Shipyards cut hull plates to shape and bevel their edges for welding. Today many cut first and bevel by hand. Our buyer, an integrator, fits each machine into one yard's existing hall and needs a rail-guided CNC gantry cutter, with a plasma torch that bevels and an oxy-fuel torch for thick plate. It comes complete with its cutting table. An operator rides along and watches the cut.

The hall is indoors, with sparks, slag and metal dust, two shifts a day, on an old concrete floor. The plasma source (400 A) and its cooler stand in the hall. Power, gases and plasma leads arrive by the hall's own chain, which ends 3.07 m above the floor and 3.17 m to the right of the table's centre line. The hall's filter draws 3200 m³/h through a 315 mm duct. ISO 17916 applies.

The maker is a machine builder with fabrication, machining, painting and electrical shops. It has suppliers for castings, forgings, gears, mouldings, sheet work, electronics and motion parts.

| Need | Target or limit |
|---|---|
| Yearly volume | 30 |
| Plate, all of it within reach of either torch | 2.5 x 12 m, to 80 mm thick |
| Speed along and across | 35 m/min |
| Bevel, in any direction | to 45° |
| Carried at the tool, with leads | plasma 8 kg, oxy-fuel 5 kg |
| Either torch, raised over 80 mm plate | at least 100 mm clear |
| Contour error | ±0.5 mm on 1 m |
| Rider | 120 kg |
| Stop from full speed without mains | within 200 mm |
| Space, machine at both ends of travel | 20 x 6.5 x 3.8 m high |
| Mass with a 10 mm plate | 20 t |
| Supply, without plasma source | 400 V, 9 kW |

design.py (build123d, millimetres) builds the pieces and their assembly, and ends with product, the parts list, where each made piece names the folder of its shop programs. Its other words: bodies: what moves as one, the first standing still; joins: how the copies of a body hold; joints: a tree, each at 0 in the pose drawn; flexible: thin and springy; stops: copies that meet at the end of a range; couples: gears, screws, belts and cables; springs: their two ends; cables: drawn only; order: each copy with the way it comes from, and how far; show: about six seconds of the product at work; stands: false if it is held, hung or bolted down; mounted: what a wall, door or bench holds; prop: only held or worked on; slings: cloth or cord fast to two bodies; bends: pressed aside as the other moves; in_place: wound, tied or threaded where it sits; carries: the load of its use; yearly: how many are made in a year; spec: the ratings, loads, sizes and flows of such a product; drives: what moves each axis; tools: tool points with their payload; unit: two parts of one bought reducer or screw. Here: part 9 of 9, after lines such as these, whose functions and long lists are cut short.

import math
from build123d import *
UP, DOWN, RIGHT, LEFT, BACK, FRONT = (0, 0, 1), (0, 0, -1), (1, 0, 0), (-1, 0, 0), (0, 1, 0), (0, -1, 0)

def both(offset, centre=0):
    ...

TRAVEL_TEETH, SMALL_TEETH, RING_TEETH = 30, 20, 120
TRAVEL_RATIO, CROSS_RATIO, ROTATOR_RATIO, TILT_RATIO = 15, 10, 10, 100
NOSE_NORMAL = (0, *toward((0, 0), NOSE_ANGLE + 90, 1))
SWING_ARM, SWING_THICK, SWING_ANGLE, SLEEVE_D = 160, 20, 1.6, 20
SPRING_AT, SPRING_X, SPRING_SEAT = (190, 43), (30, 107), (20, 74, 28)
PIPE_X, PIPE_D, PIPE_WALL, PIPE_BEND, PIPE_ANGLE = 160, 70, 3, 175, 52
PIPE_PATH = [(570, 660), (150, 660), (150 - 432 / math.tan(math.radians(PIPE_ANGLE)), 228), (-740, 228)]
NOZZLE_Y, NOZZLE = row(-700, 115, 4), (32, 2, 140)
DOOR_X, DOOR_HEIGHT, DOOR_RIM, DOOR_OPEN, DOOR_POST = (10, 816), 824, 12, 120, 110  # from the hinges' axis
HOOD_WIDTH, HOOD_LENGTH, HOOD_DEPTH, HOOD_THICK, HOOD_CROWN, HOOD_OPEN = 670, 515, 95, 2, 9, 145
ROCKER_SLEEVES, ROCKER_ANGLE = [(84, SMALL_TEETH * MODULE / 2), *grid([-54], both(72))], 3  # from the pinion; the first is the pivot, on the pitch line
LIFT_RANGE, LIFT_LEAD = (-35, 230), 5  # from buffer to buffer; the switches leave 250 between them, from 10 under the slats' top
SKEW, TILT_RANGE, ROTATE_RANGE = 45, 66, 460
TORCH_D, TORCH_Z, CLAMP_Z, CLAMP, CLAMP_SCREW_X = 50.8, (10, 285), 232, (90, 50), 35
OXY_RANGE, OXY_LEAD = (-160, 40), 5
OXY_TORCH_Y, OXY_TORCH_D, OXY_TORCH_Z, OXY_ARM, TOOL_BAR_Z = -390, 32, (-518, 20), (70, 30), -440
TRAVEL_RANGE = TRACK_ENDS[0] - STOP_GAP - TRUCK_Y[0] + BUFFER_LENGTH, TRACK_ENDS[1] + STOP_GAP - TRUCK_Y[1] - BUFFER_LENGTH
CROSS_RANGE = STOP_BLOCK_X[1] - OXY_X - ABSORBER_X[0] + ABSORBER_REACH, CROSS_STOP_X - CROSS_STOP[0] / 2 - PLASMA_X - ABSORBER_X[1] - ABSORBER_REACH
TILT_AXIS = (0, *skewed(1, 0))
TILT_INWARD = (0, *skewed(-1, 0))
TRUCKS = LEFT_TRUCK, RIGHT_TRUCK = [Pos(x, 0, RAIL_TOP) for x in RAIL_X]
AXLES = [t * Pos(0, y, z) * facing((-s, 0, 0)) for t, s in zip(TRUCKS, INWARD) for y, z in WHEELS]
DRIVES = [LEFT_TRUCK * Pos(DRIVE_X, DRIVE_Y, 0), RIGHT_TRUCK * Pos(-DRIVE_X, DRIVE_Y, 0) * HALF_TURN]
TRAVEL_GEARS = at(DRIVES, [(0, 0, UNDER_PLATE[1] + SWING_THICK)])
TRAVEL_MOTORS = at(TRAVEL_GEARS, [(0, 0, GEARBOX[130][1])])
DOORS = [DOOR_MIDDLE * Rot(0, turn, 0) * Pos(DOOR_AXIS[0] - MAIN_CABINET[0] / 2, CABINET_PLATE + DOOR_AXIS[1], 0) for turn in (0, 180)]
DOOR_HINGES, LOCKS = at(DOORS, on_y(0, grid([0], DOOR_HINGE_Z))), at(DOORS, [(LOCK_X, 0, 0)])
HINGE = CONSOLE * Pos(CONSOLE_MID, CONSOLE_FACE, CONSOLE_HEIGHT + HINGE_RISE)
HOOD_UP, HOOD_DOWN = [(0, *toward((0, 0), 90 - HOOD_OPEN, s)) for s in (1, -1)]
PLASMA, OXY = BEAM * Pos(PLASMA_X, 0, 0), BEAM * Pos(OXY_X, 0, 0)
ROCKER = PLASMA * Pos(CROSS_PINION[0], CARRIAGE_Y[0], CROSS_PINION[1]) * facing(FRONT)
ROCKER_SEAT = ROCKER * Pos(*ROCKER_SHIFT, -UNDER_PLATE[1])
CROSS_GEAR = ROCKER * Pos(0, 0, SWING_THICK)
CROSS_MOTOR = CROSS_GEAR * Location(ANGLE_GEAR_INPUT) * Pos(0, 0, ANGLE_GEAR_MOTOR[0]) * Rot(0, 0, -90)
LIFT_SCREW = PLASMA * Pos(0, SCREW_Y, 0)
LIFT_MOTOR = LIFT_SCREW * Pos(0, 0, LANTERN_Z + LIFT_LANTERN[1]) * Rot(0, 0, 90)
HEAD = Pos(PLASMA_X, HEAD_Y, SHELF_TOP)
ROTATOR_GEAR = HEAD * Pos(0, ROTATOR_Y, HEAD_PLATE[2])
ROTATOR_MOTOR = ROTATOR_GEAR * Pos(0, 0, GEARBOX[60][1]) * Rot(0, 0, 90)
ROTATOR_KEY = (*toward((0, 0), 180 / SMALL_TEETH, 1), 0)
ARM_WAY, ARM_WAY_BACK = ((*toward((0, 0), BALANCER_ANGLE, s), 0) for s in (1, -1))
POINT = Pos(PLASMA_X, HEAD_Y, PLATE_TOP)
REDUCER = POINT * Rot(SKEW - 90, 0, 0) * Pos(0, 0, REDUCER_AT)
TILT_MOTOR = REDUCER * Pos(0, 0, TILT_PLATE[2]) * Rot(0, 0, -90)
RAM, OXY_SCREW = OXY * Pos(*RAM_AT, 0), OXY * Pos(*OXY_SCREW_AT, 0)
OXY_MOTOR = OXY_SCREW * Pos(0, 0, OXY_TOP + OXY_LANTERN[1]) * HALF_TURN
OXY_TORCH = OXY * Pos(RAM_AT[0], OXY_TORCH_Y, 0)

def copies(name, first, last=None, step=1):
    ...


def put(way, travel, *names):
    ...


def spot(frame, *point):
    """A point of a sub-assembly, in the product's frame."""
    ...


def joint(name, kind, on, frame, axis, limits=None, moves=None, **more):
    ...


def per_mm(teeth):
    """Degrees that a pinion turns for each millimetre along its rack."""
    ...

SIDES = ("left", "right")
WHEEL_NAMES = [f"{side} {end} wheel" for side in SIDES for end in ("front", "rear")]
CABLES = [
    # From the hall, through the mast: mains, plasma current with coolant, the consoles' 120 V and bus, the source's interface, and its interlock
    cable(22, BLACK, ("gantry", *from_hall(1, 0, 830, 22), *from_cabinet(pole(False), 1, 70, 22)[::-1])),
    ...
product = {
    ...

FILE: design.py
    "joints": [
        joint("travel", "slide", "ground", RIGHT_TRUCK, BACK, TRAVEL_RANGE, "gantry", lifts_off=True),
        *[joint(name, "hinge", "gantry", axle, RIGHT) for name, axle in zip(WHEEL_NAMES, AXLES)],
        *[joint(f"{side} swing", "hinge", "gantry", drive * Pos(0, -SWING_ARM, 40), DOWN, (0, SWING_ANGLE)) for side, drive in zip(SIDES, DRIVES)],
        *[joint(f"{side} pinion", "hinge", f"{side} swing", gear, UP) for side, gear in zip(SIDES, TRAVEL_GEARS)],
        *[joint(f"{side} rotor", "hinge", f"{side} swing", motor, UP) for side, motor in zip(SIDES, TRAVEL_MOTORS)],
        joint("cross", "slide", "gantry", PLASMA, RIGHT, CROSS_RANGE, "carriage"),
        joint("cross swing", "hinge", "carriage", ROCKER * Pos(*ROCKER_SLEEVES[0], 10), FRONT, (0, ROCKER_ANGLE)),
        joint("cross pinion", "hinge", "cross swing", CROSS_GEAR, BACK),
        joint("cross rotor", "hinge", "cross swing", CROSS_MOTOR, UP),
        joint("lift", "slide", "carriage", LIFT_SCREW, UP, LIFT_RANGE),
        joint("lift screw", "hinge", "carriage", LIFT_MOTOR, UP),
        joint("rotate", "hinge", "lift", HEAD, UP, both(ROTATE_RANGE), "rotator"),
        joint("rotator pinion", "hinge", "lift", ROTATOR_GEAR, UP),
        joint("rotator rotor", "hinge", "lift", ROTATOR_MOTOR, UP),
        joint("tilt", "hinge", "rotator", REDUCER, TILT_AXIS, both(TILT_RANGE), "torch"),
        joint("tilt rotor", "hinge", "rotator", TILT_MOTOR, TILT_AXIS),
        joint("oxy lift", "slide", "carriage", RAM, UP, OXY_RANGE, "ram"),
        joint("oxy screw", "hinge", "carriage", OXY_MOTOR, UP),
        joint("hood", "hinge", "gantry", HINGE, RIGHT, (0, HOOD_OPEN), holds_by=["Hinge leaf-1", "Hinge flap-1"]),
        *[joint(f"{side} door", "hinge", "gantry", door, axis, (0, DOOR_OPEN), holds_by="hand", after={f"{side} lock": 90}) for side, door, axis in zip(SIDES, DOORS, (UP, DOWN))],
        *[joint(f"{side} lock", "hinge", f"{side} door", lock, BACK, holds_by=[f"Lock case-{k}", f"Lock cam-{k}"]) for k, (side, lock) in enumerate(zip(SIDES, LOCKS), 1)],
    ],
    "stops": [
        {"joint": "travel", "at": TRAVEL_RANGE[0], "between": ["Truck buffer-3", "End stop-3"]},
        {"joint": "travel", "at": TRAVEL_RANGE[1], "between": ["Truck buffer-4", "End stop-4"]},
        {"joint": "cross", "at": CROSS_RANGE[0], "between": ["Shock absorber-1", "Stop block-1"]},
        {"joint": "cross", "at": CROSS_RANGE[1], "between": ["Shock absorber-2", "Cross stop-1"]},
        {"joint": "oxy lift", "at": OXY_RANGE[0], "between": ["Yoke-1", "Small buffer-1"]},
        {"joint": "oxy lift", "at": OXY_RANGE[1], "between": ["Oxy arm-1", "Small buffer-2"]},
        {"joint": "lift", "at": LIFT_RANGE[0], "between": ["Nut bracket-1", "Small buffer-3"]},
        {"joint": "lift", "at": LIFT_RANGE[1], "between": ["Slide plate-1", "Small buffer-4"]},
        *[{"joint": f"{side} swing", "at": 0, "between": [f"Travel pinion-{k}", f"Travel rack-{rack}"]} for side, k, rack in zip(SIDES, (1, 2), (4, 11))],
        {"joint": "cross swing", "at": 0, "between": ["Cross pinion-1", "Cross rack-1"]},
        {"joint": "hood", "at": 0, "between": ["Hinge flap-1", "Hinge leaf-1"]},
        {"joint": "hood", "at": HOOD_OPEN, "between": ["Hood-1", "Console front-1"]},
        *[{"joint": f"{side} door", "at": DOOR_OPEN, "between": [f"Door knuckle-{2 * k}", f"Door hinge-{2 * k}"]} for k, side in enumerate(SIDES, 1)],
    ],
    # The travel pinions pass from one length of rack to the next, and the wheels from rail to rail; the ones named are those under them as drawn
    "couples": [
        *[{"follows": name, "drive": "travel", "between": [f"Wheel-{k}", "Rail-2" if k < 3 else "Rail-6"], "friction": True} for k, name in enumerate(WHEEL_NAMES, 1)],
        {"follows": "left pinion", "drive": "travel", "ratio": per_mm(TRAVEL_TEETH), "between": ["Travel pinion-1", "Travel rack-4"], "unit": True},
        {"follows": "right pinion", "drive": "travel", "ratio": -per_mm(TRAVEL_TEETH), "between": ["Travel pinion-2", "Travel rack-11"], "unit": True},
        *[{"follows": f"{side} rotor", "drive": f"{side} pinion", "ratio": TRAVEL_RATIO, "between": [f"Travel input-{k}", f"Travel output-{k}"], "unit": True} for k, side in enumerate(SIDES, 1)],
        {"follows": "cross pinion", "drive": "cross", "ratio": -per_mm(SMALL_TEETH), "between": ["Cross pinion-1", "Cross rack-1"], "unit": True},
        {"follows": "cross rotor", "drive": "cross pinion", "ratio": CROSS_RATIO, "between": ["Cross input-1", "Cross output-1"], "unit": True},
        {"follows": "lift screw", "drive": "lift", "ratio": -360 / LIFT_LEAD, "between": ["Lift screw-1", "Lift nut-1"], "unit": True},
        {"follows": "rotator pinion", "drive": "rotate", "ratio": -RING_TEETH / SMALL_TEETH, "between": ["Rotator pinion-1", "Ring gear-1"]},
        {"follows": "rotator rotor", "drive": "rotator pinion", "ratio": ROTATOR_RATIO, "between": ["Rotator input-1", "Rotator output-1"], "unit": True},
        {"follows": "tilt rotor", "drive": "tilt", "ratio": -TILT_RATIO, "between": ["Wave generator-1", "Flexspline-1"], "unit": True},
        {"follows": "oxy screw", "drive": "oxy lift", "ratio": -360 / OXY_LEAD, "between": ["Oxy screw-1", "Oxy nut-1"], "unit": True},
    ],
    # Ratings: motor torque x ratio x 0.9 (0.7 through the strain-wave gear), limited by what the gearing bears
    # The travel drives are set to at most 6 Nm at the motor, so that the springs keep their pinions in the racks
    "drives": [
        {"joint": "travel", "by": ["Large servo-1", "Large rotor-1"], "rated": 2150, "peak": 2700, "speed": 583, "brake": True},
        {"joint": "travel", "by": ["Large servo-2", "Large rotor-2"], "rated": 2150, "peak": 2700, "speed": 583, "brake": True},
        {"joint": "cross", "by": ["Middle servo-1", "Middle rotor-1"], "rated": 1080, "peak": 2400, "speed": 583, "brake": True},
        {"joint": "lift", "by": ["Middle servo-2", "Middle rotor-2"], "rated": 2700, "peak": 6000, "speed": 250, "brake": True},
        {"joint": "rotate", "by": ["Small servo-2", "Small rotor-2"], "rated": 65, "peak": 140, "speed": 300, "brake": True},
        {"joint": "tilt", "by": ["Small servo-3", "Small rotor-3"], "rated": 40, "peak": 82, "speed": 90, "brake": True},
        {"joint": "oxy lift", "by": ["Small servo-1", "Small rotor-1"], "rated": 1400, "peak": 3000, "speed": 33, "brake": True},
    ],
    "tools": [{"on": "Plasma torch-1", "at": spot(POINT, 0, 0, TORCH_Z[0]), "payload_kg": 8}, {"on": "Oxy torch-1", "at": spot(OXY_TORCH, 0, 0, OXY_TORCH_Z[0]), "payload_kg": 5}],
    "springs": [
        {"copy": f"Mesh spring-{k}", "from": [f"{name} swing", spot(drive, SPRING_X[0], *SPRING_AT)], "to": [body, spot(drive, SPRING_X[1], *SPRING_AT)]}
        for k, name, body, drive in zip((1, 2, 3), (*SIDES, "cross"), ("gantry", "gantry", "carriage"), (*DRIVES, ROCKER_SEAT))
    ],
    "slings": [["Bellows-1", "carriage", "ram"], ["Ram bellows-1", "carriage", "ram"], ["Lift bellows-1", "carriage", "lift"], ["Drag chain-1", "gantry", "carriage"], ["Lift chain-1", "carriage", "lift"]],  # the bellows fold, and the two chains roll on their links
    "bends": [["Channel lips-1", "Suction shoe-1"]],
    # Supply: 400 V 32 A three-phase from the hall's chain to the supply inlet, down the mast, through isolator, fuses, filter and two contactors to the terminal row. The power supply gives 24 V 20 A.
    # The plasma source (400 A, 200 V) and its cooler stand in the hall; its work lead is bolted to the last bay's stud. It sends 120 V 5 A and its bus by their own cable to the gas console,
    # which passes them on to the ignition and metering consoles. Start, current and arc-good go by the interface cable to the fieldbus station.
    # Arc voltage (360 V at most) is taken at the source's fused sensing terminals, behind its filter against the ignition's high voltage. A screened 3 x 0.5 mm2, 600 V cable brings electrode and work
    # through mast and chain to the sensor board's arc plug; its third core earths the black box.
    # Travel: two 13 A drives, a 4 x 2.5 mm2 hybrid cable each. Cross, lift, rotate, tilt and oxy lift: five 7 A drives, 4 x 1.5 mm2 hybrid cables through the drag chain.
    # Each hybrid cable also carries the encoder pair, and the brake's 24 V (0.5 A, travel 0.9 A) from its drive. Blower (1.5 A) and cabinet cooler (2 A) have breakers in the terminal row.
    # 24 V from the fieldbus station: CNC panel 2.5 A, stack light, horn and cross switches; by the signal cable and the sensor board the lift switches, collision sensors, arc voltage and jog lever;
    # by the grey box the solenoid valves, the height sensor and the igniter.
    # Every motor, the blower, the cooler and the plasma consoles have an earth core in their cable; column, console and trucks carry nothing else above 24 V.
    # The stops on both trucks, the panel and the head, and the travel switch, each have their own two-channel cable to the safety relay.
    # At once it opens the source's interlock, shuts the gas inlet and the valve trains (3 A), and has the drives brake; after 0.5 s it drops their torque and both contactors, and the spring brakes close.
    # Without mains the two 6 Nm travel brakes give 6 kN, and stop the gantry from full speed in 130 mm.
    "cables": CABLES,
    "order": [
        put(UP, 30, *copies("Pedestal foot", 1, 24)),
        put(UP, 40, *copies("Hex bolt M16x30", 1, 48)),
        put(UP, 260, *copies("Pedestal", 1, 24)),
        put(UP, 160, *copies("Track girder", 1, 8)),
        put(UP, 30, *copies("Track deck", 1, 8)),
        put(FRONT, 190, *copies("Stop rib", 1, 2), *copies("Stop rib", 5, 6)),
        put(BACK, 190, *copies("Stop rib", 3, 4), *copies("Stop rib", 7, 8)),
        put(UP, 350, *copies("End stop", 1, 4)),
        put(BACK, 30, *copies("Earth stud", 7, 8)),
        put(UP, 60, *copies("Sleeper", 1, 14)),
        put(UP, 490, *copies("Table wall", 1, 14)),
        put(UP, 500, *copies("Partition", 1, 14)),
        put(UP, 500, *copies("Partition", 15, 28)),
        put(RIGHT, 40, *copies("Work stud", 1, 7)),
        put(UP, 450, *copies("Slag bin", 1, 28)),
        put(UP, 130, *copies("Bin eye", 1, 112)),
        put(UP, 370, *copies("Side comb", 1, 14)),
        put(RIGHT, 40, *copies("Work stud", 8, 14)),
        put(LEFT, 60,
            *copies("Edge lug", 1, 2), *copies("Edge lug", 5, 6), *copies("Edge lug", 9, 10), *copies("Edge lug", 13, 14), *copies("Edge lug", 17, 18),
            *copies("Edge lug", 21, 22), *copies("Edge lug", 25, 26),
        ),
        put(RIGHT, 60,
            *copies("Edge lug", 3, 4), *copies("Edge lug", 7, 8), *copies("Edge lug", 11, 12), *copies("Edge lug", 15, 16), *copies("Edge lug", 19, 20),
            *copies("Edge lug", 23, 24), *copies("Edge lug", 27, 28),
        ),
        put(UP, 270, *copies("Inner comb", 1, 14)),
        put(UP, 210, *copies("Slat", 1, 140)),
        put(UP, 30, *copies("Edge bar", 1, 14)),
        put(DOWN, 40, *copies("Cap screw M8x20", 1, 28)),
        put(UP, 160, *copies("Rail", 1, 8)),
        put(UP, 40, *copies("Rail clip", 1, 80)),
        put(UP, 50, *copies("Hex bolt M16x45", 1, 80)),
        put(RIGHT, 60, *copies("Travel rack", 1, 8)),
        put(LEFT, 60, *copies("Travel rack", 9, 16)),
        put(LEFT, 70, *copies("Cap screw M10x35", 1, 32)),
        put(RIGHT, 70, *copies("Cap screw M10x35", 33, 64)),
        put(LEFT, 40, *copies("Dowel 10x35", 1, 6)),
        put(RIGHT, 40, *copies("Dowel 10x35", 7, 12)),
        put(LEFT, 40, *copies("Fishplate", 1, 3)),
        put(RIGHT, 40, *copies("Fishplate", 4, 6)),
        put(LEFT, 70, *copies("Cap screw M10x55", 1, 12)),
        put(RIGHT, 70, *copies("Cap screw M10x55", 13, 24)),
        put(UP, 90, *copies("Limit cam", 1, 2)),
        put(UP, 20, "Ship plate-1"),
        put(UP, 480, "Suction channel-1", "Channel lips-1"),
        {"group": "left truck", "steps": [
            put(UP, 710, "Outer side-1"),
            put(RIGHT, 150, *copies("Bulkhead", 1, 2)),
            put(RIGHT, 150, *copies("End plate", 1, 2)),
            put(RIGHT, 30, "Inner side-1"),
            put(DOWN, 30, *copies("Roller plate", 1, 2)),
            put(DOWN, 30, "Drive shelf-1"),
            put(UP, 40, "Saddle-1"),
            {"group": "left front wheel", "steps": [
                put(UP, 210, "Wheel-1"),
                put(LEFT, 30, "Wheel bearing outer-1", "Wheel bearing inner-1"),
                put(RIGHT, 70, "Bearing spacer-1"),
                put(RIGHT, 30, "Wheel bearing outer-5", "Wheel bearing inner-5"),
                put(RIGHT, 40, "Axle spacer-1"),
            ]},
            put(DOWN, 220, "@left front wheel"),
            {"group": "left rear wheel", "steps": [
                put(UP, 210, "Wheel-2"),
                put(LEFT, 30, "Wheel bearing outer-2", "Wheel bearing inner-2"),
                put(RIGHT, 70, "Bearing spacer-2"),
                put(RIGHT, 30, "Wheel bearing outer-6", "Wheel bearing inner-6"),
                put(RIGHT, 40, "Axle spacer-2"),
            ]},
            put(DOWN, 220, "@left rear wheel"),
            put(LEFT, 200, *copies("Axle", 1, 2)),
            put(LEFT, 30, *copies("Cap screw M8x25", 1, 8)),
            put(FRONT, 20, "Scraper-1"),
            put(BACK, 20, "Scraper-2"),
            put(FRONT, 21, *copies("Cap screw M6x16", 1, 2)),
            put(BACK, 21, *copies("Cap screw M6x16", 3, 4)),
            put(FRONT, 12, "Truck buffer-1"),
            put(BACK, 12, "Truck buffer-2"),
            put(UP, 25, *copies("Dowel 16x40", 1, 2)),
            {"group": "left drive", "steps": [
                put(UP, 30, "Swing plate-1"),
                put(UP, 150, "Travel gearbox-1", "Travel output-1", "Travel input-1"),
                put(DOWN, 30, *copies("Cap screw M8x25", 17, 20)),
                put(DOWN, 60, "Travel pinion-1"),
                put(RIGHT, 15, "Set screw M6x10-1"),
                put(UP, 60, "Large servo-1", "Large rotor-1"),
                put(UP, 30, *copies("Cap screw M8x25", 25, 28)),
            ]},
            put(RIGHT, 200, "@left drive"),
            put(UP, 40, *copies("Swing sleeve", 1, 2)),
            put(UP, 50, *copies("Cap screw M12x45", 1, 2)),
            put(RIGHT, 110, "Mesh spring-1"),
            put(RIGHT, 50, "Spring seat-1"),
            put(RIGHT, 20, "Washer M8-1"),
            put(RIGHT, 115, "Cap screw M8x110-1"),
            put(UP, 50, *copies("Cap screw M8x45", 1, 2)),
        ]},
        put(UP, 200, "@left truck"),
        {"group": "right truck", "steps": [
            put(UP, 710, "Outer side-2"),
            put(LEFT, 150, *copies("Bulkhead", 3, 4)),
            put(LEFT, 150, *copies("End plate", 3, 4)),
            put(LEFT, 30, "Inner side-2"),
            put(DOWN, 30, *copies("Roller plate", 3, 4)),
            put(DOWN, 30, "Drive shelf-2"),
            put(UP, 40, "Saddle-2"),
            {"group": "right front wheel", "steps": [
                put(UP, 210, "Wheel-3"),
                put(RIGHT, 30, "Wheel bearing outer-3", "Wheel bearing inner-3"),
                put(LEFT, 70, "Bearing spacer-3"),
                put(LEFT, 30, "Wheel bearing outer-7", "Wheel bearing inner-7"),
                put(LEFT, 40, "Axle spacer-3"),
            ]},
            put(DOWN, 220, "@right front wheel"),
            {"group": "right rear wheel", "steps": [
                put(UP, 210, "Wheel-4"),
                put(RIGHT, 30, "Wheel bearing outer-4", "Wheel bearing inner-4"),
                put(LEFT, 70, "Bearing spacer-4"),
                put(LEFT, 30, "Wheel bearing outer-8", "Wheel bearing inner-8"),
                put(LEFT, 40, "Axle spacer-4"),
            ]},
            put(DOWN, 220, "@right rear wheel"),
            put(RIGHT, 200, *copies("Axle", 3, 4)),
            put(RIGHT, 30, *copies("Cap screw M8x25", 9, 16)),
            put(DOWN, 45, *copies("Side roller", 1, 4)),
            put(UP, 25, *copies("Nut M16", 1, 4)),
            put(FRONT, 20, "Scraper-3"),
            put(BACK, 20, "Scraper-4"),
            put(FRONT, 21, *copies("Cap screw M6x16", 5, 6)),
            put(BACK, 21, *copies("Cap screw M6x16", 7, 8)),
            put(FRONT, 12, "Truck buffer-3"),
            put(BACK, 12, "Truck buffer-4"),
            put(UP, 25, *copies("Dowel 16x40", 3, 4)),
            {"group": "right drive", "steps": [
                put(UP, 30, "Swing plate-2"),
                put(UP, 150, "Travel gearbox-2", "Travel output-2", "Travel input-2"),
                put(DOWN, 30, *copies("Cap screw M8x25", 21, 24)),
                put(DOWN, 60, "Travel pinion-2"),
                put(LEFT, 15, "Set screw M6x10-2"),
                put(UP, 60, "Large servo-2", "Large rotor-2"),
                put(UP, 30, *copies("Cap screw M8x25", 29, 32)),
            ]},
            put(LEFT, 200, "@right drive"),
            put(UP, 40, *copies("Swing sleeve", 3, 4)),
            put(UP, 50, *copies("Cap screw M12x45", 3, 4)),
            put(LEFT, 110, "Mesh spring-2"),
            put(LEFT, 50, "Spring seat-2"),
            put(LEFT, 20, "Washer M8-2"),
            put(LEFT, 115, "Cap screw M8x110-2"),
            put(UP, 50, *copies("Cap screw M8x45", 3, 4)),
        ]},
        put(UP, 200, "@right truck"),
        {"group": "bridge", "steps": [
            put(UP, 360, "Beam-1"),
            put(LEFT, 2520, "Diaphragm-3"),
            put(LEFT, 1700, "Diaphragm-2"),
            put(RIGHT, 1700, "Diaphragm-4"),
            put(LEFT, 860, "Diaphragm-1"),
            put(RIGHT, 860, "Diaphragm-5"),
            put(LEFT, 20, "Beam cap-1"),
            put(RIGHT, 20, "Beam cap-2"),
            put(FRONT, 30, "Upper band-1"),
            put(FRONT, 30, "Lower band-1"),
            put(DOWN, 40, *copies("Beam foot", 1, 2)),
            put(BACK, 50, *copies("Beam bracket", 1, 7)),
            put(DOWN, 70, "Cable tray-1"),
            put(UP, 80, "Earth stud-1"),
            put(BACK, 190, "Chain tray-1"),
            put(RIGHT, 3200, "Tray divider-1"),
            put(FRONT, 60, "Cross stop-1"),
            put(UP, 20, *copies("Cross cam", 1, 2)),
            {"put": ["Upper bed-1"], "in_place": "poured"},
            {"put": ["Lower bed-1"], "in_place": "poured"},
            put(FRONT, 30, *copies("Guide strip", 1, 2)),
            put(FRONT, 45, *copies("Hex bolt M16x40", 1, 48)),
            put(FRONT, 50, *copies("Cross rack", 1, 2)),
            put(FRONT, 30, *copies("Cap screw M6x25", 1, 14)),
            {"group": "plasma carriage", "steps": [
                put(UP, 550, "Plasma carriage-1"),
                put(BACK, 30, *copies("Vee roller", 1, 4)),
                put(FRONT, 20, *copies("Thin nut M16", 1, 4)),
                put(BACK, 20, "Absorber holder-2"),
                put(BACK, 70, *copies("Cap screw M8x55", 5, 8)),
                put(LEFT, 100, "Shock absorber-2"),
            ]},
            put(LEFT, 2620, "@plasma carriage"),
            {"group": "oxy carriage", "steps": [
                put(UP, 550, "Oxy carriage-1"),
                put(BACK, 30, *copies("Vee roller", 5, 8)),
                put(FRONT, 20, *copies("Thin nut M16", 5, 8)),
                put(BACK, 20, "Absorber holder-1"),
                put(BACK, 70, *copies("Cap screw M8x55", 1, 4)),
                put(RIGHT, 100, "Shock absorber-1"),
                put(FRONT, 30, "Lower deck-1"),
                put(BACK, 35, *copies("Cap screw M8x30", 1, 2)),
                put(UP, 10, "Small buffer-1"),
                put(DOWN, 30, "Buffer post-1"),
                put(DOWN, 10, "Small buffer-2"),
                put(UP, 20, "Oxy bearing outer-1", "Oxy bearing inner-1"),
                {"group": "oxy spindle", "steps": [
                    put(UP, 40, "Yoke-1"),
                    put(UP, 260, "Oxy screw-1", "Oxy nut-1"),
                    put(UP, 25, *copies("Cap screw M5x20", 1, 6)),
                ]},
                put(UP, 20, "@oxy spindle"),
                put(UP, 70, "Upper deck-1"),
                put(BACK, 35, *copies("Cap screw M8x30", 3, 4)),
                put(UP, 50, "Oxy bearing outer-2", "Oxy bearing inner-2"),
                put(UP, 50, "Oxy bearing outer-3", "Oxy bearing inner-3"),
                put(UP, 30, "Oxy locknut-1"),
                put(UP, 20, "Oxy coupling-1"),
                put(UP, 70, "Spline nut-1"),
                put(DOWN, 70, "Spline nut-2"),
                put(UP, 25, *copies("Cap screw M6x20", 1, 4)),
                put(DOWN, 25, *copies("Cap screw M6x20", 5, 8)),
                put(UP, 520, "Spline shaft-1"),
                put(RIGHT, 21, *copies("Set screw M8x16", 1, 2)),
                put(UP, 70, "Oxy lantern-1"),
                put(UP, 70, *copies("Cap screw M5x40", 1, 4)),
                put(UP, 40, "Small servo-1", "Small rotor-1"),
                put(UP, 23, *copies("Cap screw M5x18", 1, 4)),
                put(FRONT, 190, "Oxy cover-1"),
                put(LEFT, 15, *copies("Button screw M5x10", 1, 2)),
                put(RIGHT, 15, *copies("Button screw M5x10", 3, 4)),
            ]},
            put(LEFT, 2050, "@oxy carriage"),
            put(UP, 30, "Link bar-1"),
            put(UP, 30, *copies("Cap screw M8x25", 33, 36)),
        ]},
        put(UP, 100, "@bridge"),
        put(DOWN, 50, *copies("Hex bolt M20x45", 1, 16)),
        put(FRONT, 70, "Stop block-1"),
        put(FRONT, 30, "Stop plate-1"),
        put(FRONT, 95, *copies("Cap screw M10x90", 1, 2)),
        put(FRONT, 60, *copies("Stop pin", 1, 2)),
        put(FRONT, 95, *copies("Cap screw M10x90", 3, 4)),
        {"group": "end housing", "steps": [
            put(UP, 380, "End housing-1"),
            put(UP, 20, "End lid-1"),
        ]},
        put(RIGHT, 30, "@end housing"),
        put(RIGHT, 15, *copies("Button screw M6x10", 1, 4)),
        put(FRONT, 120, *copies("Nose cover", 1, 2)),
        put(NOSE_NORMAL, 17, *copies("Button screw M6x12", 1, 12)),
        put(BACK, 800, *copies("Tail cover", 1, 2)),
        put(UP, 17, *copies("Button screw M6x12", 13, 24)),
        {"group": "left drive cover", "steps": [
            put(UP, 420, "Drive cover-1"),
            put(UP, 20, "Drive lid-1"),
        ]},
        put(RIGHT, 150, "@left drive cover"),
        {"group": "right drive cover", "steps": [
            put(UP, 420, "Drive cover-2"),
            put(UP, 20, "Drive lid-2"),
        ]},
        put(LEFT, 150, "@right drive cover"),
        put(RIGHT, 17, *copies("Button screw M6x12", 25, 28)),
        put(LEFT, 17, *copies("Button screw M6x12", 29, 32)),
        put(UP, 10, *copies("Lid grommet", 1, 2)),
        put(LEFT, 40, "Truck duct-1"),
        put(LEFT, 50, *copies("Cap screw M6x16", 9, 10)),
        put(LEFT, 50, "Limit switch-1"),
        put(LEFT, 21, *copies("Cap screw M5x16", 1, 2)),
        put(LEFT, 100, "Stop button-1"),
        put(RIGHT, 100, "Stop button-2"),
        put(LEFT, 21, *copies("Cap screw M6x16", 11, 12)),
        put(RIGHT, 21, *copies("Cap screw M6x16", 13, 14)),
        put(RIGHT, 100, "Blower-1"),
        put(RIGHT, 30, *copies("Cap screw M8x25", 37, 40)),
        {"group": "air rake", "steps": [
            put(UP, 520, "Air pipe-1"),
            put(RIGHT, 20, *copies("Air nozzle", 1, 4)),
            put(FRONT, 20, "Pipe cap-1"),
            put(LEFT, 50, "Pipe block-1"),
        ]},
        put(FRONT, 60, "@air rake"),
        put(RIGHT, 55, *copies("Cap screw M8x50", 1, 2)),
        {"group": "suction hood", "steps": [
            put(UP, 150, "Suction hood-1"),
            put(DOWN, 20, "Suction floor-1"),
            put(DOWN, 110, "Suction shoe-1"),
            put(RIGHT, 30, "Spatter apron-1"),
        ]},
        put(UP, 260, "@suction hood"),
        put(LEFT, 25, *copies("Cap screw M8x20", 29, 31)),
        {"group": "outrigger", "steps": [
            put(UP, 50, "Outrigger-1"),
            put(UP, 50, *copies("Upright", 1, 2)),
            put(UP, 20, *copies("Small plug", 1, 2)),
            put(FRONT, 20, "Small plug-3"),
            put(BACK, 20, "Small plug-4"),
        ]},
        put(LEFT, 50, "@outrigger"),
        put(LEFT, 65, *copies("Cap screw M8x20", 32, 33)),
        put(BACK, 20, *copies("Large plug", 1, 7)),
        put(FRONT, 30, "Rocker-1"),
        put(FRONT, 40, *copies("Swing sleeve", 5, 7)),
        put(FRONT, 60, *copies("Cap screw M12x45", 5, 7)),
        {"group": "cross drive", "steps": [
            put(UP, 170, "Cross gearbox-1", "Cross output-1", "Cross input-1"),
            put(BACK, 50, "Cross pinion-1"),
            put(RIGHT, 11, "Set screw M5x6-1"),
            put(UP, 45, "Middle servo-1", "Middle rotor-1"),
            put(UP, 25, *copies("Cap screw M6x20", 9, 12)),
        ]},
        put(FRONT, 120, "@cross drive"),
        put(FRONT, 30, *copies("Cap screw M6x25", 15, 18)),
        put(RIGHT, 90, "Mesh spring-3"),
        put(RIGHT, 30, "Spring seat-3"),
        put(RIGHT, 30, "Washer M8-3"),
        put(RIGHT, 120, "Hex bolt M8x110-1"),
        put(FRONT, 60, *copies("Cap screw M8x45", 5, 6)),
        put(UP, 20, "Switch bar-1"),
        put(UP, 30, *copies("Cap screw M8x20", 34, 35)),
        put(UP, 80, *copies("Cross switch", 1, 2)),
        {"group": "lifter", "steps": [
            put(UP, 750, "Lifter body-1"),
            put(FRONT, 40, *copies("Profile rail", 1, 2)),
            put(FRONT, 30, *copies("Cap screw M6x25", 19, 42)),
            put(DOWN, 340, *copies("Rail clamp", 1, 2)),
            put(DOWN, 340, "Guide block-1", "Guide block-3"),
            put(UP, 340, "Guide block-2", "Guide block-4"),
            put(FRONT, 70, "Screw foot-1"),
            put(FRONT, 75, *copies("Cap screw M8x50", 3, 4)),
            put(UP, 10, "Small buffer-3"),
            put(UP, 20, "Foot bearing outer-1", "Foot bearing inner-1"),
            {"group": "lift spindle", "steps": [
                put(UP, 50, "Nut bracket-1"),
                put(UP, 100, "Lift screw-1", "Lift nut-1"),
                put(UP, 25, *copies("Cap screw M6x20", 13, 18)),
            ]},
            put(UP, 400, "@lift spindle"),
            put(UP, 90, "Screw head-1"),
            put(UP, 60, *copies("Cap screw M8x45", 7, 8)),
            put(DOWN, 10, "Small buffer-4"),
            put(UP, 70, "Thrust bearing outer-1", "Thrust bearing inner-1"),
            put(UP, 70, "Thrust bearing outer-2", "Thrust bearing inner-2"),
            put(UP, 40, "Lift locknut-1"),
            put(UP, 30, "Lift coupling-1"),
            put(UP, 90, "Lift lantern-1"),
            put(UP, 95, *copies("Cap screw M6x50", 1, 4)),
            put(UP, 45, "Middle servo-2", "Middle rotor-2"),
            put(UP, 27, *copies("Cap screw M6x22", 1, 4)),
        ]},
        put(FRONT, 50, "@lifter"),
        put(FRONT, 65, *copies("Cap screw M10x50", 1, 8)),
        put(RIGHT, 40, *copies("Lift switch", 1, 2)),
        put(RIGHT, 15, *copies("Cap screw M4x10", 1, 4)),
        put(FRONT, 30, "Slide plate-1"),
        put(FRONT, 30, *copies("Cap screw M6x20", 19, 34)),
        put(FRONT, 30, *copies("Cap screw M6x20", 47, 54)),
        put(FRONT, 38, *copies("Cap screw M8x25", 41, 44)),
        {"group": "column", "steps": [
            put(UP, 810, "Column-1"),
            put(FRONT, 240, *copies("Weld nut M6", 1, 2)),
            put(LEFT, 20, *copies("Weld nut M5", 1, 4)),
            {"group": "column cap", "steps": [
                put(UP, 350, "Column cap-1"),
                put(BACK, 20, *copies("Weld nut M6", 3, 6)),
                put(DOWN, 20, *copies("Weld nut M6", 7, 8)),
                put(BACK, 20, *copies("Weld nut M5", 5, 8)),
            ]},
            put(FRONT, 240, "@column cap"),
            put(BACK, 20, "Driver pad-1"),
            put(BACK, 50, "Chain driver-1"),
            put(LEFT, 20, "Chain ear-1"),
            put(BACK, 50, "Box plate-1"),
        ]},
        put(UP, 600, "@column"),
        put(LEFT, 17, *copies("Button screw M6x12", 33, 35)),
        put(RIGHT, 17, *copies("Button screw M6x12", 36, 38)),
        put(BACK, 20, "Driver plug-1"),
        put(BACK, 12, "Column grommet-1"),
        put(RIGHT, 20, "Column hatch-1"),
        put(RIGHT, 15, *copies("Button screw M5x10", 5, 8)),
        put(BACK, 50, "Metering console-1"),
        put(BACK, 17, *copies("Cap screw M6x12", 1, 2)),
        put(FRONT, 110, "Regulator-1"),
        put(FRONT, 17, *copies("Cap screw M5x12", 1, 2)),
        put(UP, 110, "Lead clamp-1"),
        put(UP, 17, *copies("Cap screw M6x12", 3, 4)),
        put(UP, 490, "Box post-1"),
        put(UP, 25, *copies("Cap screw M8x20", 36, 37)),
        put(LEFT, 50, "Black box-1"),
        put(LEFT, 50, "Grey box-1"),
        put(LEFT, 120, *copies("Cap screw M5x10", 1, 8)),
        put(LEFT, 110, "Sensor board-1"),
        put(LEFT, 110, *copies("Cap screw M4x8", 1, 4)),
        put(LEFT, 30, "Black lid-1"),
        put(LEFT, 30, "Grey lid-1"),
        put(LEFT, 30, *copies("Cap screw M5x20", 7, 14)),
        {"group": "shelf", "steps": [
            put(UP, 20, "Shelf-1"),
            put(UP, 70, "Guard rim-1"),
            put(BACK, 30, "Shelf back-1"),
            put(UP, 200, *copies("Shelf gusset", 1, 2)),
            put(DOWN, 130, *copies("Shelf wing", 1, 2)),
            put(FRONT, 100, "Rod lug-1"),
            put(UP, 140, "Chain ear-2"),
            put(UP, 50, "Button plate-1"),
        ]},
        put(FRONT, 70, "Lift bellows-1"),
        put(FRONT, 20, *copies("Button screw M5x10", 9, 10)),
        put(UP, 20, *copies("Cap screw M5x12", 3, 4)),
        put(FRONT, 50, "@shelf"),
        put(FRONT, 35, *copies("Cap screw M10x30", 1, 6)),
        put(UP, 30, "Rod joint-1"),
        put(UP, 30, "Balance cylinder-1", "Cylinder rod-1"),
        put(FRONT, 21, *copies("Cap screw M6x16", 15, 18)),
        put(LEFT, 70, "Lift chain-1"),
        put(LEFT, 15, *copies("Cap screw M5x10", 9, 10)),
        put(LEFT, 15, *copies("Cap screw M5x10", 11, 12)),
        put(RIGHT, 130, "Button box-1"),
        put(LEFT, 21, *copies("Cap screw M5x16", 3, 6)),
        put(UP, 50, "Balancer post-1"),
        put(DOWN, 35, "Cap screw M12x30-1"),
        {"group": "rotator", "steps": [
            put(UP, 30, "Head plate-1"),
            put(DOWN, 45, "Slew inner-1", "Slew outer-1"),
            put(DOWN, 45, *copies("Cap screw M8x30", 5, 16)),
            put(UP, 80, "Rotator gearbox-1", "Rotator output-1", "Rotator input-1"),
            put(DOWN, 30, *copies("Cap screw M5x20", 15, 18)),
            put(DOWN, 50, "Rotator pinion-1"),
            put(ROTATOR_KEY, 11, "Set screw M5x6-2"),
            put(UP, 40, "Small servo-2", "Small rotor-2"),
            put(UP, 21, *copies("Cap screw M5x16", 7, 10)),
            {"group": "spindle", "steps": [
                put(UP, 170, "Spindle-1"),
                put(UP, 70, "Ring gear-1"),
            ]},
            put(DOWN, 80, "@spindle"),
            put(UP, 85, *copies("Cap screw M8x55", 9, 20)),
        ]},
        put(UP, 160, "@rotator"),
        put(UP, 35, *copies("Cap screw M8x30", 17, 20)),
        {"group": "lead guide", "steps": [
            put(UP, 20, "Lead flange-1"),
            put(UP, 30, "Lead guide-1"),
        ]},
        put(UP, 30, "@lead guide"),
        put(UP, 25, *copies("Cap screw M6x20", 35, 38)),
        put(UP, 260, "Lead collar-1"),
        put(UP, 40, "Lead collar-2"),
        put(FRONT, 15, *copies("Set screw M6x10", 3, 4)),
        put(UP, 20, "Guide bush-1"),
        put(DOWN, 150, *copies("Pillar", 1, 4)),
        put(DOWN, 160, "Spatter dish-1"),
        put(DOWN, 17, *copies("Button screw M6x12", 39, 42)),
        put(UP, 50, "Balancer arm-1"),
        put(UP, 65, "Cap screw M12x60-1"),
        put(DOWN, 30, "Corner bracket-1"),
        put(DOWN, 60, "Cap screw M8x55-21"),
        put(ARM_WAY, 60, "Cap screw M8x55-22"),
        put(UP, 20, "Nut M8-1"),
        put(ARM_WAY_BACK, 20, "Nut M8-2"),
        put(DOWN, 30, "Balancer-1"),
        put(UP, 65, "Cap screw M10x60-1"),
        {"group": "skew arm", "steps": [
            put(UP, 110, "Tilt plate-1"),
            put(TILT_INWARD, 30, "Circular spline-1", "Flexspline-1", "Wave generator-1"),
            put(TILT_INWARD, 40, *copies("Cap screw M5x35", 1, 6)),
            put(TILT_AXIS, 40, "Small servo-3", "Small rotor-3"),
            put(TILT_AXIS, 25, *copies("Cap screw M5x20", 19, 22)),
            put(LEFT, 20, *copies("Dowel 6x20", 1, 2)),
            put(RIGHT, 20, *copies("Dowel 6x20", 3, 4)),
            put(LEFT, 30, "Arm cheek-1"),
            put(RIGHT, 30, "Arm cheek-2"),
            put(LEFT, 30, *copies("Cap screw M6x25", 43, 44)),
            put(RIGHT, 30, *copies("Cap screw M6x25", 45, 46)),
            put(UP, 20, *copies("Dowel 6x20", 5, 8)),
            put(UP, 30, "Arm plate-1"),
            put(UP, 30, *copies("Cap screw M6x20", 39, 44)),
            put(BACK, 130, "Arm shield-1"),
            put(BACK, 15, *copies("Button screw M5x10", 11, 14)),
        ]},
        put(DOWN, 30, "@skew arm"),
        put(DOWN, 35, *copies("Cap screw M8x30", 21, 24)),
        put(DOWN, 70, "Lead liner-1"),
        # The arm's pins are pressed in on the bench, so that no press force goes through the reducer
        {"group": "pinned arm", "steps": [
            put(UP, 80, "Torch arm-1"),
            put(TILT_AXIS, 20, "Dowel 5x20-1", "Diamond pin-1"),
            put(FRONT, 20, *copies("Dowel 6x16", 1, 2)),
        ]},
        put(TILT_INWARD, 30, "@pinned arm"),
        put(TILT_INWARD, 35, *copies("Cap screw M6x30", 1, 4)),
        {"group": "breakaway seat", "steps": [
            put(UP, 120, "Breakaway seat-1"),
            put(FRONT, 30, *copies("Vee pin", 1, 3)),
            put(BACK, 35, *copies("Collision sensor", 1, 3)),
        ]},
        put(FRONT, 50, "@breakaway seat"),
        put(FRONT, 30, "Pot magnet-1"),

        put(FRONT, 40, "Cap screw M8x30-25"),
        {"group": "torch holder", "steps": [
            put(UP, 60, "Torch clamp-1"),
            put(BACK, 20, *copies("Dowel 6x20", 9, 10)),
            put(BACK, 30, "Breakaway cone-1"),
            put(BACK, 30, *copies("Cap screw M6x20", 45, 46)),
            put(BACK, 20, *copies("Ball pin", 1, 3)),
            put(FRONT, 70, "Plasma torch-1"),
            put(FRONT, 50, "Torch cap-1"),
            put(FRONT, 55, *copies("Cap screw M6x35", 1, 4)),
        ]},
        put(FRONT, 30, "@torch holder"),
        put(DOWN, 90, "Ram bellows-1"),
        put(DOWN, 40, "Oxy arm-1"),
        put(DOWN, 50, *copies("Cap screw M8x35", 1, 2)),
        put(FRONT, 40, "Oxy torch-1"),
        put(BACK, 50, "Tool bar-1"),
        put(FRONT, 40, *copies("Oxy cap", 1, 2)),
        put(FRONT, 45, *copies("Cap screw M6x30", 5, 8)),
        put(UP, 110, "Pilot burner-1"),
        put(DOWN, 130, "Height sensor-1"),
        put(LEFT, 25, "Set screw M6x20-1"),
        put(RIGHT, 25, "Set screw M6x20-2"),
        put(UP, 340, "Bellows-1"),
        put(UP, 30, "Valve plate-1"),
        put(UP, 32, *copies("Cap screw M8x20", 38, 39)),
        put(UP, 150, "Valve block-1"),
        put(UP, 21, *copies("Cap screw M6x16", 19, 20)),
        put(FRONT, 60, "Hose arm-1"),
        put(UP, 35, *copies("Cap screw M6x30", 9, 10)),
        {"put": ["Drag chain-1"], "in_place": "threaded"},
        put(DOWN, 21, *copies("Cap screw M8x16", 1, 2)),
        put(DOWN, 25, *copies("Cap screw M8x20", 40, 41)),
        {"group": "main cabinet", "steps": [
            put(UP, 870, "Main shell-1"),
            put(BACK, 400, *copies("Mounting boss", 1, 6)),
            put(DOWN, 20, "Main floor-1"),
            put(UP, 30, "Earth stud-2"),
            {"group": "main roof", "steps": [
                put(UP, 20, "Main roof-1"),
                put(DOWN, 30, *copies("Eye pad", 1, 4)),
            ]},
            put(UP, 30, "@main roof"),
            {"group": "main frame", "steps": [
                put(UP, 870, "Main frame-1"),
                put(FRONT, 20, *copies("Post lug", 1, 2)),
            ]},
            put(BACK, 20, "@main frame"),
            put(UP, 25, *copies("Eye bolt", 1, 4)),
            put(UP, 70, *copies("Cable entry", 1, 2)),
        ]},
        put(UP, 50, "@main cabinet"),
        put(UP, 17, *copies("Hex bolt M8x12", 1, 6)),
        {"group": "small cabinet", "steps": [
            put(UP, 550, "Small shell-1"),
            put(DOWN, 20, "Small floor-1"),
            put(UP, 30, "Earth stud-3"),
            put(DOWN, 10, *copies("Weld nut M6", 9, 10)),
            {"group": "small roof", "steps": [
                put(UP, 20, "Small roof-1"),
                put(DOWN, 30, *copies("Eye pad", 5, 6)),
            ]},
            put(UP, 30, "@small roof"),
            put(BACK, 20, "Small frame-1"),
            put(BACK, 20, *copies("Cover boss", 1, 10)),
            put(UP, 25, *copies("Eye bolt", 5, 6)),
            put(UP, 70, "Cable entry-3"),
        ]},
        put(UP, 50, "@small cabinet"),
        put(UP, 17, *copies("Hex bolt M8x12", 7, 10)),
        put(UP, 30, "Stack light-1"),
        put(UP, 30, "Horn-1"),
        put(UP, 17, *copies("Cap screw M5x12", 5, 8)),
        {"put": [*copies("Nut M5", 1, 4)], "path": [(0, 0, -150), (0, 400, 0)]},
        {"group": "switchgear", "steps": [
            put(UP, 740, "Mounting plate-1"),
            put(BACK, 30, *copies("Large drive", 1, 2)),
            put(BACK, 30, *copies("Small drive", 1, 5)),
            put(BACK, 30, "Power supply-1"),
            put(BACK, 30, "Line filter-1"),
            put(BACK, 30, *copies("Contactor", 1, 2)),
            put(BACK, 30, "Main fuses-1"),
            put(BACK, 30, "Safety relay-1"),
            put(BACK, 30, "Fieldbus station-1"),
            put(BACK, 30, "Terminal row-1"),
            put(BACK, 13, *copies("Cap screw M4x8", 5, 34)),
        ]},
        put(BACK, 400, "@switchgear"),
        put(BACK, 21, *copies("Cap screw M8x16", 3, 8)),
        put(LEFT, 60, "Isolator-1"),
        put(RIGHT, 50, "Isolator handle-1"),
        put(RIGHT, 40, *copies("Cap screw M4x16", 1, 2)),
        put(BACK, 400, "Cooler-1"),
        put(RIGHT, 17, *copies("Hex bolt M8x12", 11, 14)),
        {"put": ["Ignition console-1"], "path": [(0, 0, 60), (60, 0, 0), (0, 420, 0)]},
        put(UP, 17, *copies("Cap screw M6x12", 5, 6)),
        put(BACK, 20, "Door post-1"),
        put(BACK, 20, *copies("Button screw M5x10", 15, 18)),
        {"group": "left door", "steps": [
            put(UP, 840, "Main door-1"),
            put(FRONT, 30, "Lock case-1", "Lock cam-1"),
            put(FRONT, 30, "Earth stud-4"),
            put(LEFT, 30, *copies("Door hinge", 1, 2), *copies("Door knuckle", 1, 2)),
            put(FRONT, 30, "Main seal-1"),
        ]},
        {"put": ["@left door"], "path": [(-12, 0, 0), (0, 80, 0)]},
        {"group": "right door", "steps": [
            put(UP, 840, "Main door-2"),
            put(FRONT, 30, "Lock case-2", "Lock cam-2"),
            put(FRONT, 30, "Earth stud-5"),
            put(RIGHT, 30, *copies("Door hinge", 3, 4), *copies("Door knuckle", 3, 4)),
            put(FRONT, 30, "Main seal-2"),
        ]},
        {"put": ["@right door"], "path": [(12, 0, 0), (0, 80, 0)]},
        put(BACK, 30, "Small seal-1"),
        {"group": "small cover", "steps": [
            put(UP, 540, "Small cover-1"),
            put(FRONT, 30, "Earth stud-6"),
        ]},
        put(BACK, 40, "@small cover"),
        put(BACK, 13, *copies("Button screw M6x8", 1, 10)),
        put(BACK, 380, "Gas shelf-1"),
        put(UP, 21, *copies("Hex bolt M8x16", 1, 4)),
        put(UP, 420, "Gas console-1"),
        put(UP, 15, *copies("Cap screw M6x10", 1, 2)),
        {"group": "manifold", "steps": [
            put(UP, 470, "Manifold stand-1"),
            put(FRONT, 110, *copies("Valve train", 1, 3)),
            put(BACK, 21, *copies("Cap screw M6x16", 21, 26)),
        ]},
        put(UP, 30, "@manifold"),
        put(UP, 15, *copies("Cap screw M6x10", 3, 4)),
        {"group": "mast", "steps": [
            put(UP, 30, "Mast foot-1"),
            put(UP, 50, "Mast-1"),
            put(BACK, 70, *copies("Hose clamp", 1, 3)),
            put(RIGHT, 50, "Mast arm-1"),
            put(RIGHT, 20, "Arm cap-1"),
            put(UP, 20, "Mast cap-1"),
            put(FRONT, 20, "Mast gusset-1"),
            put(BACK, 20, "Mast gusset-2"),
            put(DOWN, 100, "Feed bracket-1"),
        ]},
        put(UP, 50, "@mast"),
        put(UP, 50, *copies("Hex bolt M16x45", 81, 84)),
        put(RIGHT, 12, *copies("Mast grommet", 1, 4)),
        put(BACK, 12, *copies("Mast grommet", 5, 8)),
        put(FRONT, 240, "Supply inlet-1"),
        put(FRONT, 20, *copies("Hex bolt M8x12", 15, 18)),
        put(BACK, 80, "Gas inlet-1"),
        put(BACK, 20, *copies("Cap screw M6x10", 5, 6)),
        put(DOWN, 21, *copies("Cap screw M6x16", 27, 28)),
        {"group": "platform", "steps": [
            put(UP, 80, "Runner-1"),
            put(BACK, 20, "Runner cap-1"),
            put(LEFT, 30, "Platform flange-1"),
            put(RIGHT, 30, *copies("Platform rib", 1, 5)),
            put(UP, 80, "Platform-1"),
            {"group": "console", "steps": [
                put(UP, 20, "Post foot-1"),
                put(UP, 50, "Console post-1"),
                put(FRONT, 70, "Post gusset-1"),
                put(BACK, 70, "Post gusset-2"),
                put(BACK, 80, "Post arm-1"),
                put(UP, 30, "Console housing-1"),
                put(DOWN, 30, "Gas panel-1"),
                put(BACK, 20, *copies("Weld nut M5", 9, 16)),
                {"group": "console front", "steps": [
                    put(UP, 530, "Console front-1"),
                    put(BACK, 10, *copies("Weld nut M5", 17, 20)),
                ]},
                put(FRONT, 20, "@console front"),
                put(FRONT, 90, *copies("Handle", 1, 2)),
            ]},
            put(UP, 50, "@console"),
            put(UP, 30, *copies("Hex bolt M8x25", 1, 4)),
            put(BACK, 460, "Post grommet-1"),
            put(BACK, 20, "Duct plug-1"),
        ]},
        put(RIGHT, 150, "@platform"),
        put(RIGHT, 35, *copies("Hex bolt M16x30", 49, 54)),
        put(RIGHT, 12, "Post grommet-2"),
        {"put": ["Console grommet-1"], "path": [(0, 0, 200), (0, -200, 0)]},
        put(FRONT, 30, "Post box-1"),
        put(FRONT, 13, *copies("Cap screw M4x8", 35, 36)),
        put(FRONT, 30, *copies("Regulator", 2, 5)),
        put(FRONT, 17, *copies("Cap screw M5x12", 9, 16)),
        {"group": "hood", "steps": [
            put(UP, 490, "Hood-1"),
            put(LEFT, 20, "Hood side-1"),
            put(RIGHT, 20, "Hood side-2"),
            put(HOOD_DOWN, 60, "Hood grip-1"),
            put(HOOD_UP, 15, *copies("Button screw M5x10", 19, 20)),
            put(BACK, 30, *copies("Hinge flap", 1, 2), *copies("Hinge leaf", 1, 2)),
            put(HOOD_DOWN, 20, "Hinge bar-1"),
            put(HOOD_DOWN, 21, *copies("Button screw M5x16", 1, 4)),
            put(HOOD_UP, 8, *copies("Nut M5", 5, 8)),
        ]},
        put(UP, 30, "@hood"),
        {"put": ["Hinge bar-2"], "path": [(0, 0, -100), (0, -200, 0)]},
        put(DOWN, 21, *copies("Button screw M5x16", 5, 8)),
        put(UP, 7, *copies("Nut M5", 9, 12)),
        put(FRONT, 100, "Control panel-1", "Touch screen-1"),
        put(FRONT, 21, *copies("Button screw M5x16", 9, 12)),
        {"group": "guard", "steps": [
            put(UP, 1210, "Hoop-1"),
            put(DOWN, 850, "Rung-2"),
            put(DOWN, 400, "Rung-1"),
            put(BACK, 30, *copies("Side rail", 1, 2)),
            put(DOWN, 100, *copies("Hoop sleeve", 1, 2)),
            put(DOWN, 20, *copies("Hoop foot", 1, 2)),
            put(UP, 50, "Seat pan-1"),
            put(DOWN, 50, "Seat leg-1"),
        ]},
        put(UP, 50, "@guard"),
        put(UP, 25, *copies("Hex bolt M8x20", 1, 4)),
        put(UP, 40, "Cushion-1"),
    ],
    "show": [
        {"move": {"lift": 200, "oxy lift": 30}, "seconds": 0.6},
        {"move": {"travel": -2200, "cross": -800}, "seconds": 1.4},
        {"move": {"lift": 0, "tilt": 60}, "seconds": 0.7},
        {"move": {"cross": 900}, "seconds": 1.3},
        {"move": {"rotate": 90}, "seconds": 0.4},
        {"move": {"travel": -900}, "seconds": 1},
        {"move": {"rotate": 360, "tilt": 0, "lift": 200, "oxy lift": -150}, "seconds": 0.9},
        {"move": {"travel": 0, "cross": 0}, "seconds": 1.2},
    ],
    "carries": [{"on": ["Seat pan-1"], "newtons": 1200}],
    "stands": False,
    # The track's feet are jacked level by their screws, anchored and grouted; the table only stands by its weight
    "mounted": copies("Pedestal foot", 1, 24) + copies("Sleeper", 1, 14) + copies("Table wall", 1, 14) + ["Suction channel-1"],
    # 200 C is the pilot burner's body; its flame and the arc are not drawn
    "spec": {"grams": 17_000_000, "volts": 400, "watts": 9000, "hot": {"Pilot burner-1": 200},
             "flows": [{"of": "air", "bar": 0.03, "in": spot(LEFT_TRUCK, PIPE_X, PIPE_PATH[0][0] - 10, PIPE_PATH[0][1]), "out": spot(LEFT_TRUCK, PIPE_X + NOZZLE[2], NOZZLE_Y[0], PIPE_PATH[-1][1]), "bore": 25}]},
}
